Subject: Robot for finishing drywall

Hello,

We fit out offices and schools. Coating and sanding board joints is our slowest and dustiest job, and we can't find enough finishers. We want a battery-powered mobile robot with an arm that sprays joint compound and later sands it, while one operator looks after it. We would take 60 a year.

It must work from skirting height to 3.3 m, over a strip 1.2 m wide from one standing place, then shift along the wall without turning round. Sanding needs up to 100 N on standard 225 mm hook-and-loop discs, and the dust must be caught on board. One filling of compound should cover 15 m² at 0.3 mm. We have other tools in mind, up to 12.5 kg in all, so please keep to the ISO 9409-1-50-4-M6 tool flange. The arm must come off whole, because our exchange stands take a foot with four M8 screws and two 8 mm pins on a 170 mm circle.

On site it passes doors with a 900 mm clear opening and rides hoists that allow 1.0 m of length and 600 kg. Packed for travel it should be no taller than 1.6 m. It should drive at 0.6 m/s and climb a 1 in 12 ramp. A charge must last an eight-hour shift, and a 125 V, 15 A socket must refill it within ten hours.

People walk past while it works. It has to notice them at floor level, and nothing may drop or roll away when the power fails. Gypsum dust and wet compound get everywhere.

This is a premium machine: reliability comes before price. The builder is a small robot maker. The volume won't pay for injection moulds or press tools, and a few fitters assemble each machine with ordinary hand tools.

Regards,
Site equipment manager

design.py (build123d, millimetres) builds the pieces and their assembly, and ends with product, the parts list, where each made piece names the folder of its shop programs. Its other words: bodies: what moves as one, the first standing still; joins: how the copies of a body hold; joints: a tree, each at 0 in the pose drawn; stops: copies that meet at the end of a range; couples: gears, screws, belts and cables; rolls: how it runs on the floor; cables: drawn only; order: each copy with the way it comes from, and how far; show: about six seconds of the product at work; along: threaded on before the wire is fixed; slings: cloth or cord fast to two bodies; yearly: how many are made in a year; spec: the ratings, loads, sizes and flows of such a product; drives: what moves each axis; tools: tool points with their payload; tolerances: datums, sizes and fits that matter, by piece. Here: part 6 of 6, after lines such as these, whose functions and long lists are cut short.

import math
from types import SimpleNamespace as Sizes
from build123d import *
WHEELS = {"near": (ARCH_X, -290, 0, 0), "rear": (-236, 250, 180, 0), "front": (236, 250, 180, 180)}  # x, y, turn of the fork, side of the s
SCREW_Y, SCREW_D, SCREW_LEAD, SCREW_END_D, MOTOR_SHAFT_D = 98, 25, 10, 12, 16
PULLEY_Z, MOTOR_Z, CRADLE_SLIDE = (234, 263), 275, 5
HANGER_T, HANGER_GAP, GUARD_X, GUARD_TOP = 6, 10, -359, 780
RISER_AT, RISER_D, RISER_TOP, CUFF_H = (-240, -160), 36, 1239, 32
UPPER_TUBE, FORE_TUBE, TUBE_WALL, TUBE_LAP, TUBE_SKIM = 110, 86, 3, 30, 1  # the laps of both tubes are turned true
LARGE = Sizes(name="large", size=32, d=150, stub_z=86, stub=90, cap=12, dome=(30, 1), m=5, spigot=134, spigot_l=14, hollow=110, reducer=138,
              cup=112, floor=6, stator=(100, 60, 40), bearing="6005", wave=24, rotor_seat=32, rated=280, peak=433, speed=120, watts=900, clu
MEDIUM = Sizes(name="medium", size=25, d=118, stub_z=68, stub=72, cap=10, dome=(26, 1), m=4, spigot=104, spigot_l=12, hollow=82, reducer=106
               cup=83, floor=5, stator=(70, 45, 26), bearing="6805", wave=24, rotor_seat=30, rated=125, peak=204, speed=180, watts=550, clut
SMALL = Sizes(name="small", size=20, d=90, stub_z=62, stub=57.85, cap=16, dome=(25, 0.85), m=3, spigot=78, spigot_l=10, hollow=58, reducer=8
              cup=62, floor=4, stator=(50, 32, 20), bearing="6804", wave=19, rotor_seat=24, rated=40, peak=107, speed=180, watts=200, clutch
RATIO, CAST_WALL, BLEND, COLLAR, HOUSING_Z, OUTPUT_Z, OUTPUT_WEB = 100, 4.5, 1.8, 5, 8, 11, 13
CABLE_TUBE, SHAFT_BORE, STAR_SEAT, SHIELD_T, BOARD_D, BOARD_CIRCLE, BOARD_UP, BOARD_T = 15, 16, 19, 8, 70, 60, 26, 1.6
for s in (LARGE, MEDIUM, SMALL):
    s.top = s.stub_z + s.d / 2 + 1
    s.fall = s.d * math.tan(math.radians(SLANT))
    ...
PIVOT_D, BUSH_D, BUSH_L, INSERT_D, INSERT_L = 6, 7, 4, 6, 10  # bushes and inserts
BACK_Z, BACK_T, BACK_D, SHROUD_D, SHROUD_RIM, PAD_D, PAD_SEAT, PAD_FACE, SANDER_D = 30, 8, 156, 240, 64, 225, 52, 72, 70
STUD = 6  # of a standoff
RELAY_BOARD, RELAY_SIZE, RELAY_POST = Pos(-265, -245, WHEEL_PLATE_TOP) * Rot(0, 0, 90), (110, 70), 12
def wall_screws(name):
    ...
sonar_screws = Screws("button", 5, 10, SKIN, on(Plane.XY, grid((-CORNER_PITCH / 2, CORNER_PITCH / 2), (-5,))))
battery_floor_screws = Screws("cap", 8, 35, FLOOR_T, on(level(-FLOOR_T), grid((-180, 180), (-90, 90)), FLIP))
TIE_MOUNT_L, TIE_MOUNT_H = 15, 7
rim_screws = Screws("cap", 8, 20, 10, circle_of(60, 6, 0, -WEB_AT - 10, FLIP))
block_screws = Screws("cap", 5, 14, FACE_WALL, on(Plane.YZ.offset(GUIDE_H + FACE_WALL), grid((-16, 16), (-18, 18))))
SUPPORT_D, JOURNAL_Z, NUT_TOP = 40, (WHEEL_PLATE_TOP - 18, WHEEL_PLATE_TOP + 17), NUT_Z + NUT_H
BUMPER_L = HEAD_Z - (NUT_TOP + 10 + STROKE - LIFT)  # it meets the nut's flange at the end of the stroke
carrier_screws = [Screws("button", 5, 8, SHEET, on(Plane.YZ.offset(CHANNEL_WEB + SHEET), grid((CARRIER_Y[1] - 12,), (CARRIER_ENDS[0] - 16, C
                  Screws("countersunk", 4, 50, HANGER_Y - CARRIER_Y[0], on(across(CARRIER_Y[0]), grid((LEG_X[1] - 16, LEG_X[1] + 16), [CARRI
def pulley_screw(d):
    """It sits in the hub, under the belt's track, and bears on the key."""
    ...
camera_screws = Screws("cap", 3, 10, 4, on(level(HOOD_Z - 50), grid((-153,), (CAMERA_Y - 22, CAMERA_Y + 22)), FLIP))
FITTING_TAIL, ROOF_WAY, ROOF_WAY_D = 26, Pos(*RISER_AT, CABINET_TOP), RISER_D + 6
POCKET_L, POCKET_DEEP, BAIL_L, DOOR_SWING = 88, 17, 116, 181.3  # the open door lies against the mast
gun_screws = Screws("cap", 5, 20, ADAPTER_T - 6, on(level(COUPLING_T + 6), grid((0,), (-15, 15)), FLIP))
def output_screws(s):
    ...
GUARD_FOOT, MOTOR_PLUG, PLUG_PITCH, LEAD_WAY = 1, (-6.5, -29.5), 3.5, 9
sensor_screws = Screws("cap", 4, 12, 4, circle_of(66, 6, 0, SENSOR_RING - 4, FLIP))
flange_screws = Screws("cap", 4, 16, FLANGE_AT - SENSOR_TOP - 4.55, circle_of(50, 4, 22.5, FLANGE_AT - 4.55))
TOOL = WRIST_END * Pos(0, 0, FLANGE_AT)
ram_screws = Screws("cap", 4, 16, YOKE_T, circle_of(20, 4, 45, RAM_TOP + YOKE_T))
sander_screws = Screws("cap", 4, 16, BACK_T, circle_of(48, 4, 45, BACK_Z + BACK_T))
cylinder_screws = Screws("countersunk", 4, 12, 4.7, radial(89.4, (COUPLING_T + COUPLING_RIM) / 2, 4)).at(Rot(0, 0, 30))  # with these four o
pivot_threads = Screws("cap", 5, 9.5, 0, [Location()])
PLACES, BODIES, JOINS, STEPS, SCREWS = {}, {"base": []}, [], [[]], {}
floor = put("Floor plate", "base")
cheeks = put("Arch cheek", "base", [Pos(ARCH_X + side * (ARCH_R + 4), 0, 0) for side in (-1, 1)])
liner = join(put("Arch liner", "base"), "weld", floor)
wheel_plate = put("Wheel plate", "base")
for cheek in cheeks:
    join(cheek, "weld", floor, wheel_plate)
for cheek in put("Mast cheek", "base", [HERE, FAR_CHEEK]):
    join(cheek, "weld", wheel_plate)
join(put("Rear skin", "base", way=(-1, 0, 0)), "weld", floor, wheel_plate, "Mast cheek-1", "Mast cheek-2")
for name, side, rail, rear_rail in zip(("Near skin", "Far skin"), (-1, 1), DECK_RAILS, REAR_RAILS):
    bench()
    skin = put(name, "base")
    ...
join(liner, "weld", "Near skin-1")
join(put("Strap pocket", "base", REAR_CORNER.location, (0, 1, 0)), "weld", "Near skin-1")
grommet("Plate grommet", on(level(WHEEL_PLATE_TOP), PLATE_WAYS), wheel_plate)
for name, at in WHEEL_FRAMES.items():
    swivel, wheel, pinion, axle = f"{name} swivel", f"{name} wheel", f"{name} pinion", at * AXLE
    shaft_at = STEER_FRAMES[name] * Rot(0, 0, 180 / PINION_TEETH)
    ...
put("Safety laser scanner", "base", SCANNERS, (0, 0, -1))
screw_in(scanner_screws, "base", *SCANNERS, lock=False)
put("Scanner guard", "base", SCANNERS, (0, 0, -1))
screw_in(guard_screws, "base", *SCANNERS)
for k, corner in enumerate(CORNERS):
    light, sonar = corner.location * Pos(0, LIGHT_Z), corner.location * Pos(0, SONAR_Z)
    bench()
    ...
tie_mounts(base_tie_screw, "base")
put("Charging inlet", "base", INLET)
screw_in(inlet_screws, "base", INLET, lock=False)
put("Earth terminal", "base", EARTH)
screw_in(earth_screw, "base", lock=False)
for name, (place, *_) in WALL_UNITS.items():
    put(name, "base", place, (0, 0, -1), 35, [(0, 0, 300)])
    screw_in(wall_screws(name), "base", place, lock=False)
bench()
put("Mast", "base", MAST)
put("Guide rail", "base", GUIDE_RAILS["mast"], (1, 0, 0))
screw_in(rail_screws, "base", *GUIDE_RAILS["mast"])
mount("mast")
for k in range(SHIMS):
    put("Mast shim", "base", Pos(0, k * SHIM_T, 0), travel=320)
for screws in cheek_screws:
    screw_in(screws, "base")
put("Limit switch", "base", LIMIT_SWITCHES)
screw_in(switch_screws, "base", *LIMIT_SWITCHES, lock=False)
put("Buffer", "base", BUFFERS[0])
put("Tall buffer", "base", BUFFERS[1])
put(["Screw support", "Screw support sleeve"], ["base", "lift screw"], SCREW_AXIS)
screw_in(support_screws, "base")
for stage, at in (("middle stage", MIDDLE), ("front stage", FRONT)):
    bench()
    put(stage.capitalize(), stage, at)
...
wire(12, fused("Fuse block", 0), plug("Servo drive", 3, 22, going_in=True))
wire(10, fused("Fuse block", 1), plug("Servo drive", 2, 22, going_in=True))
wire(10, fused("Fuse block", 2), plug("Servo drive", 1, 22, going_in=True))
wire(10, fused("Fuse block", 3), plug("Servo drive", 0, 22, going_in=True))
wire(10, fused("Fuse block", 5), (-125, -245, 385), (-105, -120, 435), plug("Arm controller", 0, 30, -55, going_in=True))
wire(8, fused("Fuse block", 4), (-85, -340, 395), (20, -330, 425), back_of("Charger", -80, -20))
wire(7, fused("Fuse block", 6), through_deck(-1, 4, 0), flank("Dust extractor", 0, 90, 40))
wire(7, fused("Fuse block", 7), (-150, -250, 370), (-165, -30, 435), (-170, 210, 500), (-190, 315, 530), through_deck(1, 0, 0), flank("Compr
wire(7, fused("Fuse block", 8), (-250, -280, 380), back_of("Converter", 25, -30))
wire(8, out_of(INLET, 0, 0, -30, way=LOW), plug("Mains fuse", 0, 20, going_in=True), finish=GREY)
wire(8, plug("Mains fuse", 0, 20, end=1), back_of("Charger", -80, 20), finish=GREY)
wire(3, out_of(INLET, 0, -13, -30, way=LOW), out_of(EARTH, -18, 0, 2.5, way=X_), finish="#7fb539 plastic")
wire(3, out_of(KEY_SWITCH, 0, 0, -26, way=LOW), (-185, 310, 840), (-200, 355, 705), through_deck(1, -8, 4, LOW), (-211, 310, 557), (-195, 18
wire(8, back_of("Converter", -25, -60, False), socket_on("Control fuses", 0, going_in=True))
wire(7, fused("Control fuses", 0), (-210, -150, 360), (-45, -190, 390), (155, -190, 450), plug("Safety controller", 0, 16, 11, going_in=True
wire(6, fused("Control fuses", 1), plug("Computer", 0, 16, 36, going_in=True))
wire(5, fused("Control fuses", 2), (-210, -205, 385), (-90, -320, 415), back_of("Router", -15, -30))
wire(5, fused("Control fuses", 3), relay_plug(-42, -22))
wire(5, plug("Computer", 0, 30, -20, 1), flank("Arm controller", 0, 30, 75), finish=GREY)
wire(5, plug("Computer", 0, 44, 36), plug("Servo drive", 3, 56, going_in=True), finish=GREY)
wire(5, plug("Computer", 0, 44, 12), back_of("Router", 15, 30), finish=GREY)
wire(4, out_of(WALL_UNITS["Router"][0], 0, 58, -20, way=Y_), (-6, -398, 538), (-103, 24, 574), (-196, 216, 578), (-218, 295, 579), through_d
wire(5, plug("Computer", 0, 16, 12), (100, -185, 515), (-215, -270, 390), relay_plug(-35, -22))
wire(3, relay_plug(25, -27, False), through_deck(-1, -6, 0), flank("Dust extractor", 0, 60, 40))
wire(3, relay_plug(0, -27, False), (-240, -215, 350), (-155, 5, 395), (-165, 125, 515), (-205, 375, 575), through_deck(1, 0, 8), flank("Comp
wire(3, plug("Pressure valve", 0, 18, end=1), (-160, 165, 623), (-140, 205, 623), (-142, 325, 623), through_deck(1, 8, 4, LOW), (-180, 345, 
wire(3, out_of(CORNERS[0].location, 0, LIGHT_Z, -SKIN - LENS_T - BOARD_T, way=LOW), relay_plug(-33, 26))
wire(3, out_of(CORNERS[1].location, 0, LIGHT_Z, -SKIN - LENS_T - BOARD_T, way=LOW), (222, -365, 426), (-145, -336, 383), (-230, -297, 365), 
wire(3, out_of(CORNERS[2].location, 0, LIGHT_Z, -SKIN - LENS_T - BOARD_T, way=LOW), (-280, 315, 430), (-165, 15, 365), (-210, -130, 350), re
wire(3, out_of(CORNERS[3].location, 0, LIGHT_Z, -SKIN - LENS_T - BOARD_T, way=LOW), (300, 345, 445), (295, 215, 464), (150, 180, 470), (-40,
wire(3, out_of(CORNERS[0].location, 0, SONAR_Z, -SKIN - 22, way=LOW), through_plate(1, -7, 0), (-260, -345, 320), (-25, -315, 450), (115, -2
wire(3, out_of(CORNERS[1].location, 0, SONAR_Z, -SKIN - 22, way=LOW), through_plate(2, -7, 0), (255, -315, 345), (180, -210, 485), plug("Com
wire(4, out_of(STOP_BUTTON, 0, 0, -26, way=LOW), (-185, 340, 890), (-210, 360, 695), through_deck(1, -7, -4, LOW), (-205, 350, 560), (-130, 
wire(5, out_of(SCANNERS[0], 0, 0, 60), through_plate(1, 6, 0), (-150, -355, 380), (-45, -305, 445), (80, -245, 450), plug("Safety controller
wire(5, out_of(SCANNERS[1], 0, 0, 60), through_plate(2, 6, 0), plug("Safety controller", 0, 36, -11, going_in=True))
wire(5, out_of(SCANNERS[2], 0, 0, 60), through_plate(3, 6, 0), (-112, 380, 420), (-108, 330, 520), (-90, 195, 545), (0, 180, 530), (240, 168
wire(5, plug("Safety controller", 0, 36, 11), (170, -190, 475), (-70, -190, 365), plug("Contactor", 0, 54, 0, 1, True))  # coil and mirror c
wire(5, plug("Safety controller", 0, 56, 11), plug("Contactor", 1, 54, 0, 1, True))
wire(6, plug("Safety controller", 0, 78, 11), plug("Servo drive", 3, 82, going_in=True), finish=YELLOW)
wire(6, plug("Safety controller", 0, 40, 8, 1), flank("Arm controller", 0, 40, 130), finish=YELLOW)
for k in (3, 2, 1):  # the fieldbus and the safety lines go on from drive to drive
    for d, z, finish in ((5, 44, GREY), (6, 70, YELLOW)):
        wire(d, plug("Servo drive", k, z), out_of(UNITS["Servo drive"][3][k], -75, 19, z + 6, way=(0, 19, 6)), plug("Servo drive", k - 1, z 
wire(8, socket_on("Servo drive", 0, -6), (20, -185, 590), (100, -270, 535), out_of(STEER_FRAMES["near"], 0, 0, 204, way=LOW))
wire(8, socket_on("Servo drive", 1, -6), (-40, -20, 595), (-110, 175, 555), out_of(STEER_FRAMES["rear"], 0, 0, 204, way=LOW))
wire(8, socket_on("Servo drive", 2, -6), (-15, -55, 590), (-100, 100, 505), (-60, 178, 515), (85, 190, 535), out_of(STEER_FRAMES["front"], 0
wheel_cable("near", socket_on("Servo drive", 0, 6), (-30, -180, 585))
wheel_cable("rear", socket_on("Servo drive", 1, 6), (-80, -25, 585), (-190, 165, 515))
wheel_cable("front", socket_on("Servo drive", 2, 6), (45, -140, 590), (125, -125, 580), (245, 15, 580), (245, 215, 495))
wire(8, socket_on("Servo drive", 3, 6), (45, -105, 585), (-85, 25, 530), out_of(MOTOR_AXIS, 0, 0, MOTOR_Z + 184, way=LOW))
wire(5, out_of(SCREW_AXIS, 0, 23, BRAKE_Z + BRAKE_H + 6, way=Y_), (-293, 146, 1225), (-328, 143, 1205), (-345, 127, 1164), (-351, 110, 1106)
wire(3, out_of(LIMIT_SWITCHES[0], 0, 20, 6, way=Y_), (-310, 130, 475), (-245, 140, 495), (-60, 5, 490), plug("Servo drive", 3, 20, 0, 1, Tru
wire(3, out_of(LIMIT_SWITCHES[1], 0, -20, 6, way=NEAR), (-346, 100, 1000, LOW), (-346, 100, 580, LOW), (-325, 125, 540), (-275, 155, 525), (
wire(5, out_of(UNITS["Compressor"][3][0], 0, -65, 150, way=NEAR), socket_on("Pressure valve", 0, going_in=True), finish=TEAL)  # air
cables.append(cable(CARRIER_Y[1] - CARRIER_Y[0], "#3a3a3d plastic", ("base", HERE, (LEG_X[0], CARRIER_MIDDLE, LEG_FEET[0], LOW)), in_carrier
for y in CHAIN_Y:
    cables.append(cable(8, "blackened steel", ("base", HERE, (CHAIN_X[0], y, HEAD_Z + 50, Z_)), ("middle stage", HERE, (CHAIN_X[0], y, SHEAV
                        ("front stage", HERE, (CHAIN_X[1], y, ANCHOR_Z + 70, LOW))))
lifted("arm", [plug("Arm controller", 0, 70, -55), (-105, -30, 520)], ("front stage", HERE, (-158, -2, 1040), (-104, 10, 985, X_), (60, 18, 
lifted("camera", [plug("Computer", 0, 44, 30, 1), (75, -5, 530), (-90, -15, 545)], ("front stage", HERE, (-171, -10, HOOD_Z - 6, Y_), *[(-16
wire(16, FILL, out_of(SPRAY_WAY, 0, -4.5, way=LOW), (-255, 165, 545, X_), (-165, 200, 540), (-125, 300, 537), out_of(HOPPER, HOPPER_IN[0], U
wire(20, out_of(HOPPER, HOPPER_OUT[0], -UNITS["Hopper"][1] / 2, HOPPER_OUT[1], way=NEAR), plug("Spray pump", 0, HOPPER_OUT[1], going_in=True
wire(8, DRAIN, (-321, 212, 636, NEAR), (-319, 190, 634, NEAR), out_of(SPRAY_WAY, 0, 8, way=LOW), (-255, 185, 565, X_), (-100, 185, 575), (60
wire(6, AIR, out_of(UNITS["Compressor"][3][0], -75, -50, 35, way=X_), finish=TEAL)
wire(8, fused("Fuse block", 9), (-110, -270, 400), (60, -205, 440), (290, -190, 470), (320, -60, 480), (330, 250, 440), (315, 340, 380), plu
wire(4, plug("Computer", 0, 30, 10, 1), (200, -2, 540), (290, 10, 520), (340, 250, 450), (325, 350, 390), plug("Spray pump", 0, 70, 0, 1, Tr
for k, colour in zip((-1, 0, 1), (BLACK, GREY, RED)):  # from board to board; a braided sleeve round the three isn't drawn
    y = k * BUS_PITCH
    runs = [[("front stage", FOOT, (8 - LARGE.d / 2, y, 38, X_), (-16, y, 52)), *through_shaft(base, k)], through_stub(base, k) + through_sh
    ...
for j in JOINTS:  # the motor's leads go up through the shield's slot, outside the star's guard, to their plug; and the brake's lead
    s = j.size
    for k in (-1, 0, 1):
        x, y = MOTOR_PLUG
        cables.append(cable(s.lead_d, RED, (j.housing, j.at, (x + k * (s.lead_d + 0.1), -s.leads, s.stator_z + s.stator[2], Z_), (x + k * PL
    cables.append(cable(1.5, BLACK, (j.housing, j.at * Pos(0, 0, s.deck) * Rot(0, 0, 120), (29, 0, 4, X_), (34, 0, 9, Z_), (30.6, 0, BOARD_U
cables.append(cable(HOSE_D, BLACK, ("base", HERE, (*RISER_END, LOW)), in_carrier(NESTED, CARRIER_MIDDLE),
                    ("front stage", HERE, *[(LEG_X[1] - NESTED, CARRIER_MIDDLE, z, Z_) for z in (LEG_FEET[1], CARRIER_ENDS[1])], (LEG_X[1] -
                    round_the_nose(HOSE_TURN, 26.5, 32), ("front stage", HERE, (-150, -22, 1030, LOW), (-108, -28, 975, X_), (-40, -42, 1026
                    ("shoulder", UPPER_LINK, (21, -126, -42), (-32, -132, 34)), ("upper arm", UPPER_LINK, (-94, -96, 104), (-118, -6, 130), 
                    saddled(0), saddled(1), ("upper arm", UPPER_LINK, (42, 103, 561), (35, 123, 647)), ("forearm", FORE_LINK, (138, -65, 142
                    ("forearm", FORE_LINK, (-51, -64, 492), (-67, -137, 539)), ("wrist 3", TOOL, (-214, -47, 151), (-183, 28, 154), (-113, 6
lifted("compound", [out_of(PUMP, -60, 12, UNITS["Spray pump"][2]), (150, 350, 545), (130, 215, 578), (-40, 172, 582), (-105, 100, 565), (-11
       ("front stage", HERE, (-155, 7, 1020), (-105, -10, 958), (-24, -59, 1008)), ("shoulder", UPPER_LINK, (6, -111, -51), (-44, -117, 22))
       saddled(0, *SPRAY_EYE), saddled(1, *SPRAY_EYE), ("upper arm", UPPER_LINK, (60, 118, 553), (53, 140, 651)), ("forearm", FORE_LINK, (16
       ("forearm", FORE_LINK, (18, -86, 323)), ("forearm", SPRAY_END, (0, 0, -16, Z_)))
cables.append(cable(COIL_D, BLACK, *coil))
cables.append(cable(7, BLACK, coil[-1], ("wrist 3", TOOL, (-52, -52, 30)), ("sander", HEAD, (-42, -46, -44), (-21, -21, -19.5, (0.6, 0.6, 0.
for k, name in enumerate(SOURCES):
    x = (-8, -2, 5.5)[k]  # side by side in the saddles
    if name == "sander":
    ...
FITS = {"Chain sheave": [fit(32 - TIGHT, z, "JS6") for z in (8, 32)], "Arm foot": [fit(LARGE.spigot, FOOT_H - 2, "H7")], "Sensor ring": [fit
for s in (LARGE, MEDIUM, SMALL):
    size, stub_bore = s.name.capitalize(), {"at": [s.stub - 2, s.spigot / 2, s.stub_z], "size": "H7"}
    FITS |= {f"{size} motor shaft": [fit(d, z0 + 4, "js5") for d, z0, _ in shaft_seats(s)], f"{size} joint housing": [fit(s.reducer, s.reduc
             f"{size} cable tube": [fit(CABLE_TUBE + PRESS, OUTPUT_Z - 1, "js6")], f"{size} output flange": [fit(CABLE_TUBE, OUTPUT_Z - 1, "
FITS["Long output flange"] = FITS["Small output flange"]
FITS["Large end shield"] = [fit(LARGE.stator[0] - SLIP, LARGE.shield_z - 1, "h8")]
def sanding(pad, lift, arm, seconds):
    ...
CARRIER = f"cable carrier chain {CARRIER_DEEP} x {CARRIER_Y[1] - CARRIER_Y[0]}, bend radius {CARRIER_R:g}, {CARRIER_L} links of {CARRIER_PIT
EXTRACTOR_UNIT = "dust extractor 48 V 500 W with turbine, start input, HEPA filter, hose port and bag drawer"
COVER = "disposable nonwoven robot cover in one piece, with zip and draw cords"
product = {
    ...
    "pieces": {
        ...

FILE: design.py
        **bought("Wheel motor flange", "flat wheel servo motor 48 V 600 W, 65 N m out of its 40:1 planetary gearbox, with spring brake and encoder", "steel", 1200, threads=rim_screws.threads()),
        **bought("Tyre", "polyurethane tyre 220 x 64, 95 Shore A, on a steel band, for bonding", "#b98a55 plastic", 1900),
        **bought("Slewing ring inner", "crossed roller bearing RU124G, sealed", "steel", 1100),
        **bought("Slewing ring outer", "crossed roller bearing RU124G, sealed", "steel", 1500),
        **bought("Safety laser scanner", "safety laser scanner 24 V 4 W, 275 degrees", "black plastic", 670),
        **bought("Corner sonar", "ultrasonic distance sensor 24 V 1 W", "black plastic", 90, threads=sonar_screws.threads()),
        **bought("Charging inlet", "flanged mains inlet 125 V 15 A, three-pin with earth, with flap", "black plastic", 90),
        **bought("Charger", "battery charger 58 V 20 A 1200 W, double insulated", "#3a3c40 paint", 2600, threads=wall_screws("Charger").threads()),
        **bought("Router", "wireless router and Ethernet switch 24 V 8 W", "#3a3c40 paint", 400, threads=wall_screws("Router").threads()),
        **bought("Converter", "DC converter for the control rail, 24 V 20 A 480 W, fed from the battery", "#3a3c40 paint", 1400, threads=wall_screws("Converter").threads()),
        **bought("Arm controller", "arm control box 48 V 1500 W with Ethernet and safety board", "aluminium", 6500),
        **bought("Servo drive", "two-axis servo drive 48 V 2 x 40 A with fieldbus, safe torque off, brake outputs and a second encoder input", "#3a3c40 paint", 650),
        **bought("Computer", "fanless vision computer 24 V 60 W with fieldbus master, 24 V outputs and tilt sensor", "#3a3c40 paint", 1800),
        **bought("Safety controller", "safety controller 24 V 5 W, two channels, with delayed 2 A outputs and contactor monitoring", "yellow plastic", 400),
        **bought("Contactor", "DC contactor 80 V 150 A, coil 24 V with suppressor, with mirror contact", "black plastic", 430),
        **bought("Main fuse", "fuse 80 V 125 A in holder", "black plastic", 150),
        **bought("Battery isolator", "battery isolator switch 80 V 200 A, with a lockable flush handle", "red plastic", 300),
        **bought("Fuse block", "fuse block 80 V 150 A with minus bar, eight switched and two unswitched fused ways", "black plastic", 520),
        **bought("Precharge resistor", "precharge resistor 47 ohm 50 W in an aluminium case", "aluminium", 60),
        **bought("Control fuses", "fuse block 32 V 30 A with minus bar and four fused ways", "black plastic", 110),
        **bought("Mains fuse", "fuse 250 V 15 A in a touch-proof holder", "black plastic", 60),
        **bought("Pressure valve", "proportional pressure valve 24 V 3 W, 0 to 6 bar, vents when off", "aluminium", 250),
        **bought("Dust extractor", EXTRACTOR_UNIT, "#3a3c40 paint", 10600),
        **bought("Bag drawer", EXTRACTOR_UNIT, "black plastic", 400),
        **bought("Compressor", "oil-free air compressor 48 V 200 W, 6 bar, with start input, tank, pressure switch and safety valve", "#3a3c40 paint", 7500),
        **bought("Hopper", "polyethylene tank 6 l with sloped floor, two ports and a vented lid", "white plastic", 1300),
        **bought("Spray pump", "airless piston pump 48 V 900 W, 200 bar, 2 l/min, with start input, pressure control and relief valve", "#3a3c40 paint", 12500),
        **bought("Spray gun", "automatic airless spray gun 250 bar, air to open, with tip 0.8 and guard", "stainless steel", 750, threads=gun_screws.threads()),
        **bought("Spray coupling", "self-sealing quick coupling for airless hose, 250 bar", "stainless steel", 40),
        **bought("Battery", "LiFePO4 battery 51.2 V 80 Ah, 80 A lasting, with management board, protection and thermistor", "#27415f paint", 37500, threads=battery_floor_screws.threads()),
        **bought("Guide rail", "profile rail size 20, 1030 long", "steel", 2280),
        **bought("Guide block", "profile rail block size 20 with wipers", "steel", 300, threads=block_screws.threads()),
        **bought("Limit switch", "inductive limit switch 24 V, 4 mm range on all metals", "black plastic", 25),
        **bought("Buffer", "rubber buffer 30 x 8 with steel end plates, M6", "black rubber", 25, threads=[thread(True, 6, 1, 0, -8)]),
        **bought("Tall buffer", "rubber buffer 30 x 18 with steel end plates, M6", "black rubber", 33, threads=[thread(True, 6, 1, 0, -8)]),
        **bought("Screw support", "ball screw support unit FK15 with paired angular-contact bearings", "blackened steel", 340),
        **bought("Screw support sleeve", "ball screw support unit FK15 with paired angular-contact bearings", "steel", 60),
        **bought("Screw lock nut", "self-locking bearing nut M15 x 1", "blackened steel", 18, threads=[thread(False, 15, 1, JOURNAL_Z[0] - 8, JOURNAL_Z[0])]),
        **bought("Screw pulley", "toothed pulley 5M, 40 teeth, flanged, with hub and keyway", "aluminium", 180, threads=pulley_screw(SCREW_END_D).threads()),
        **bought("Motor pulley", "toothed pulley 5M, 20 teeth, flanged, with hub and keyway", "steel", 85, threads=pulley_screw(MOTOR_SHAFT_D).threads()),
        **bought("Lift belt", "toothed belt 5M, 5 mm pitch, 450 long, 15 wide", "black rubber", 25, material="rubber"),
        **bought("Lift motor", "servo motor 48 V 750 W 2.4 N m, 80 frame, with brake 3.2 N m and absolute encoder", "black paint", 3100),
        **bought("Lift motor shaft", "servo motor 48 V 750 W 2.4 N m, 80 frame, with brake 3.2 N m and absolute encoder", "steel", 90),
        **bought("Ball screw", "ball screw 25 x 10 with flanged nut and safety nut", "steel", 3200, threads=[thread(True, 15, 1, PULLEY_Z[1], JOURNAL_Z[0] + 2)]),
        **bought("Ball nut", "ball screw 25 x 10 with flanged nut and safety nut", "steel", 450),
        **bought("Screw brake", "spring-applied brake 24 V 10 W, 5 N m, with encoder, for a keyed 12 shaft", "black paint", 620),
        **bought("Screw brake hub", "spring-applied brake 24 V 10 W, 5 N m, with encoder, for a keyed 12 shaft", "steel", 80),
        **bought("Screw bumper", f"polyurethane bumper sleeve 38 x 27 x {BUMPER_L} for a ball screw", "#d9c98a plastic", material="TPU"),
        **bought("Chain end", "leaf chain anchor bolt M8", "blackened steel", 25, threads=[thread(True, 8, 1.25, 0, -16)]),
        **bought("Bearing 6804 inner ring", "BEARING 6804"),
        **bought("Bearing 6804 outer ring", "BEARING 6804"),
        **bought("Bearing 6805 inner ring", "BEARING 6805"),
        **bought("Bearing 6805 outer ring", "BEARING 6805"),
        **bought("Bearing 6005 inner ring", "BEARING 6005"),
        **bought("Bearing 6005 outer ring", "BEARING 6005"),
        **bought("Bearing 6002 inner ring", "BEARING 6002"),
        **bought("Bearing 6002 outer ring", "BEARING 6002"),
        **bought("Washer M8", "ISO7089 M8"),
        **bought("Large washer M8", "large washer 8.4 x 24, ISO 7093", "zinc steel", 6),
        **bought("Clinch nut M3", "CLINCH M3"),
        **bought("Clinch nut M4", "CLINCH M4"),
        **bought("Clinch nut M5", "CLINCH M5"),
        **bought("Earth terminal", "serrated ring terminal M5 for the earth wire", "brass", 2),
        **bought("Tie mount", "cable tie mount with an M3 insert", "black plastic", 1.5, threads=[thread(False, 3, 0.5, 0, TIE_MOUNT_H)]),
        **bought("Plate grommet", "rubber sleeve grommet 34 for a 40 hole", "black rubber", material="rubber"),
        **bought("Deck grommet", "rubber grommet 26 for a 32 hole", "black rubber", material="rubber"),
        **bought("Riser cuff", f"rubber sleeve grommet {RISER_D} for a {ROOF_WAY_D} hole", "black rubber", material="rubber"),
        **bought("Riser hose", f"shape-holding corrugated antistatic suction hose {RISER_D}, with cuffs", "black rubber", 110, material="rubber"),
        **bought("Brush ring", "brush ring 240 for a drywall sander", "black plastic", 30),
        **bought("Hanger spacer", f"spacer 6.4 x 14 x {HANGER_GAP}", "zinc steel", 9),
        **bought("Short standoff", f"hexagon standoff M3 x {RELAY_POST}", "brass", 2, threads=[thread(True, 3, 0.5, 0, -STUD), thread(False, 3, 0.5, RELAY_POST, RELAY_POST - 7)]),
        **bought("Long standoff", f"hexagon standoff M3 x {BOARD_UP - GUARD_FOOT}", "brass", 4, threads=[thread(True, 3, 0.5, 0, -STUD), thread(False, 3, 0.5, BOARD_UP - GUARD_FOOT, BOARD_UP - GUARD_FOOT - 7)]),
        **bought("Hinge leaf", "piano hinge 34 wide", "#f2f2f0 paint", 55),
        **bought("Door leaf", "piano hinge 34 wide", "#f2f2f0 paint", 55),
        **bought("Draw latch", "over-centre draw latch, stainless", "stainless steel", 50),
        **bought("Latch bail", "over-centre draw latch, stainless", "stainless steel", 10),
        **bought("Latch keeper", "keeper for a draw latch, stainless", "stainless steel", 8),
        **bought("Antenna dome", "dome antenna for wireless and mobile radio", "white plastic", 350),
        **bought("Antenna gasket", "foam gasket for the dome antenna, 2 thick", "black rubber", material="rubber EPDM"),
        **bought("Edge trim", "clip-on edge trim for 2 mm sheet", "black rubber", material="rubber EPDM"),
        **bought("Emergency stop button", "emergency stop button 22 mm, two contacts, 24 V", "red plastic", 60, threads=[thread(True, 22, 1, 0, -14)]),

        **bought("Key switch", "key switch 22 mm, 60 V 1 A", "black plastic", 55, threads=[thread(True, 22, 1, 0, -14)]),
        **bought("Switch nut", "ring nut M22 x 1", "black plastic", 4, threads=[thread(False, 22, 1, 0, 6)]),
        **bought("Fill coupling", "bulkhead fill coupling M25 x 1.5 with check valve and cap", "black plastic", 45, threads=[thread(True, 25, 1.5, 0, -14)]),
        **bought("Air coupling", "bulkhead air quick coupling M16 x 1 with shut-off cock", "#4c8a68 paint", 70, threads=[thread(True, 16, 1, 0, -14)]),
        **bought("Drain valve", "bulkhead ball valve M16 x 1, 250 bar, with lever and spout", "stainless steel", 170, threads=[thread(True, 16, 1, 0, -14)]),
        **bought("Bulkhead nut M16", "ring nut M16 x 1", "brass", 7, threads=[thread(False, 16, 1, 0, 5)]),
        **bought("Bulkhead nut M25", "ring nut M25 x 1.5", "black plastic", 4, threads=[thread(False, 25, 1.5, 0, 6)]),
        **bought("Fixed carrier leg", CARRIER, "#3a3a3d plastic", 550, threads=carrier_screws[0].threads()),
        **bought("Moving carrier leg", CARRIER, "#3a3a3d plastic", 900),
        **bought("Depth camera", "stereo depth camera 5 V 3 W", "black plastic", 75, threads=camera_screws.threads()),
        **bought("Dowel 8x20", "ISO2338 8x20"),
        **bought("Dowel 8x30", "ISO2338 8x30"),
        **bought("Dowel 6x14", "ISO2338 6x14"),
        **bought("Dowel 4x16", "ISO2338 4x16"),
        **bought("Dowel 4x8", "ISO2338 4x8"),
        **bought("Gimbal bush", "flanged dry-running polymer bush 6 x 7 x 4.5", "#6d7075 plastic", 0.2, material="acetal (POM)"),
        **bought("Insert M5", f"INSERT M5x{INSERT_L}"),
        **bought("Pivot screw", "shoulder screw 6 x 5, M5, with thread lock", "stainless steel", 6, threads=[thread(True, 5, 0.8, 0, -pivot_threads.length)]),
        **bought("Arm connector", "keyed bulkhead connector M16 x 1.5 with plug, 48 V 30 A and a data pair", "black plastic", 30, threads=[thread(True, 16, 1.5, 0, -7)]),
        **bought("Large circular spline", f"strain wave reducer size {LARGE.size}, {RATIO}:1, hollow, with crossed roller bearing", "steel", LARGE.grams[0]),
        **bought("Large flexspline", f"strain wave reducer size {LARGE.size}, {RATIO}:1, hollow, with crossed roller bearing", "steel", LARGE.grams[1], threads=output_screws(LARGE).threads()),
        **bought("Large wave generator", f"strain wave reducer size {LARGE.size}, {RATIO}:1, hollow, with crossed roller bearing", "steel", LARGE.grams[2]),
        **bought("Large stator", f"frameless brushless motor {LARGE.stator[0]} x {LARGE.stator[2]}, 48 V {LARGE.watts} W", "copper", LARGE.grams[3]),
        **bought("Large rotor", f"frameless brushless motor {LARGE.stator[0]} x {LARGE.stator[2]}, 48 V {LARGE.watts} W", "steel", LARGE.grams[4]),
        **bought("Large joint seal", f"face lip seal {LARGE.d}, NBR", "black rubber", material="rubber NBR"),
        **bought("Medium circular spline", f"strain wave reducer size {MEDIUM.size}, {RATIO}:1, hollow, with crossed roller bearing", "steel", MEDIUM.grams[0]),
        **bought("Medium flexspline", f"strain wave reducer size {MEDIUM.size}, {RATIO}:1, hollow, with crossed roller bearing", "steel", MEDIUM.grams[1], threads=output_screws(MEDIUM).threads()),
        **bought("Medium wave generator", f"strain wave reducer size {MEDIUM.size}, {RATIO}:1, hollow, with crossed roller bearing", "steel", MEDIUM.grams[2]),
        **bought("Medium stator", f"frameless brushless motor {MEDIUM.stator[0]} x {MEDIUM.stator[2]}, 48 V {MEDIUM.watts} W", "copper", MEDIUM.grams[3]),
        **bought("Medium rotor", f"frameless brushless motor {MEDIUM.stator[0]} x {MEDIUM.stator[2]}, 48 V {MEDIUM.watts} W", "steel", MEDIUM.grams[4]),
        **bought("Medium joint seal", f"face lip seal {MEDIUM.d}, NBR", "black rubber", material="rubber NBR"),
        **bought("Small circular spline", f"strain wave reducer size {SMALL.size}, {RATIO}:1, hollow, with crossed roller bearing", "steel", SMALL.grams[0]),
        **bought("Small flexspline", f"strain wave reducer size {SMALL.size}, {RATIO}:1, hollow, with crossed roller bearing", "steel", SMALL.grams[1], threads=output_screws(SMALL).threads()),
        **bought("Small wave generator", f"strain wave reducer size {SMALL.size}, {RATIO}:1, hollow, with crossed roller bearing", "steel", SMALL.grams[2]),
        **bought("Small stator", f"frameless brushless motor {SMALL.stator[0]} x {SMALL.stator[2]}, 48 V {SMALL.watts} W", "copper", SMALL.grams[3]),
        **bought("Small rotor", f"frameless brushless motor {SMALL.stator[0]} x {SMALL.stator[2]}, 48 V {SMALL.watts} W", "steel", SMALL.grams[4]),
        **bought("Small joint seal", f"face lip seal {SMALL.d}, NBR", "black rubber", material="rubber NBR"),
        **bought("Brake solenoid", "pin brake solenoid 48 V 2 W, spring applied", "steel", 18, threads=[thread(True, 4, 0.7, 0, -6)]),
        **bought("Support washer", "support washer 19 x 26 x 1.5, DIN 988", "steel", 3),
        **bought("Large brake spring", f"wave spring 19.4 x 26, free length 10, {LARGE.clutch} N at 7", "stainless steel", 6),
        **bought("Medium brake spring", f"wave spring 19.4 x 26, free length 10, {MEDIUM.clutch} N at 7", "stainless steel", 4),
        **bought("Small brake spring", f"wave spring 19.4 x 26, free length 10, {SMALL.clutch} N at 7", "stainless steel", 3),
        **bought("Circlip", "circlip DIN 471 for a 19 shaft", "blackened steel", 1.3),
        **bought("Motor encoder ring", "two-track nonius magnetic encoder ring 44.5, 32 pole pairs of 2 mm poles, on a hub", "blackened steel", 30),
        **bought("Output encoder ring", "two-pole diametric magnet ring 24 for an absolute encoder", "blackened steel", 6),
        **bought("Force sensor", "six-axis force and torque sensor 48 V 1 W, 300 N, with CAN and its terminator", "black paint", 260, threads=sensor_screws.threads() + flange_screws.threads()),
        **bought("Shoulder sleeve", COVER, "#eeeeee fabric", 35, material="fabric"),
        **bought("Upper arm sleeve", COVER, "#eeeeee fabric", 16, material="fabric"),
        **bought("Elbow sleeve", COVER, "#eeeeee fabric", 26, material="fabric"),
        **bought("Forearm sleeve", COVER, "#eeeeee fabric", 14, material="fabric"),
        **bought("Wrist sleeve", COVER, "#eeeeee fabric", 14, material="fabric"),
        **bought("Upper arm band clamp", f"T-bolt band clamp {UPPER_TUBE + 3}, stainless", "stainless steel", 70, flexible=True),
        **bought("Forearm band clamp", f"T-bolt band clamp {FORE_TUBE + 3}, stainless", "stainless steel", 70, flexible=True),
        **bought("Force cylinder", "guided air cylinder, bore 36, stroke 16, 6 bar, with position sensor", "black paint", 420, threads=cylinder_screws.threads()),
        **bought("Force cylinder ram", "guided air cylinder, bore 36, stroke 16, 6 bar, with position sensor", "black paint", 90, threads=ram_screws.threads()),
        **bought("Sander motor", "brushless sander motor 48 V 750 W, 4.5 N m out of its 5:1 planetary gearbox", "black plastic", 935, threads=sander_screws.threads()),
        **bought("Sander spindle", "brushless sander motor 48 V 750 W, 4.5 N m out of its 5:1 planetary gearbox", "steel", 65, threads=[thread(False, 8, 1.25, PAD_SEAT, PAD_SEAT - 12)]),
        **bought("Sanding pad", "hook-and-loop sanding pad 225 with abrasive disc", "#6f7074 plastic", 260, threads=[thread(True, 8, 1.25, PAD_SEAT, PAD_SEAT - 10)]),
        **bought("Sander hose", "corrugated antistatic suction hose 30, with cuffs", "black rubber", 90, material="rubber"),
        **{name: {"bought": screws.standard, **({"finish": "zinc steel"} if screws.kind in ("button", "countersunk") else {})} for name, screws in SCREWS.items()},
    },
    "bodies": BODIES, "joins": JOINS, "order": STEPS[0], "joints": joints, "couples": couples, "drives": drives, "cables": cables,
    "stops": [{"joint": "lift", "at": LIFT_RANGE[0], "between": ["Middle stage-1", "Buffer-1"]}, {"joint": "lift", "at": LIFT_RANGE[1], "between": ["Ball nut-1", "Screw bumper-1"]},
              {"joint": "door", "at": DOOR_SWING, "between": ["Door-1", "Mast-1"]}],
    "slings": [["Shoulder sleeve-1", "shoulder", "upper arm"], ["Elbow sleeve-1", "upper arm", "forearm"], ["Wrist sleeve-1", "forearm", "wrist 1"],
               ["Sander hose-1", "wrist 3", "sander"]],  # the last isn't cloth, but a corrugated hose that bends and stretches with the gimbal

    "rolls": {"along": [1, 0, 0], "wheels": [[f"{name} wheel", f"Tyre-{k}"] for k, name in enumerate(WHEELS, 1)]},
    "tools": [{"on": "Tool flange-1", "at": list(TOOL.position), "payload_kg": 12.5}],
    "show": [sanding(720, 330, (0, 0, 0, 0, 0, 0), 1.5), sanding(1200, 330, (0, 20.2, -1.3, 19, 0, 0), 1), sanding(1680, 150, (-7.6, 33.6, -23.2, 24.2, -9.3, 32.3), 0.8),
             sanding(2160, 0, (-10.2, 1, -25.1, -11.9, -11.8, 30.5), 1), sanding(2520, 0, (0, 0, 0, 0, 0, 0), 0.7),
             {"move": {"roll": -300}, "seconds": 0.8}, {"move": {f"{name} steering": 90 for name in WHEELS}, "seconds": 1}],
    "tolerances": {**{name: {"features": features} for name, features in FITS.items()}, "together": [["Mast", "Screw head"]]},
    "spec": {"grams": 544000, "volts": 51.2, "watts": 1000, "run_hours": 8, "mates": [["Tool flange-1", "PCD 50"], ["Arm foot-1", "PCD 170"]],
             "loads": [{"on": "Sanding pad-1", "newtons": 100, "way": [-1, 0, 0]}]},
}
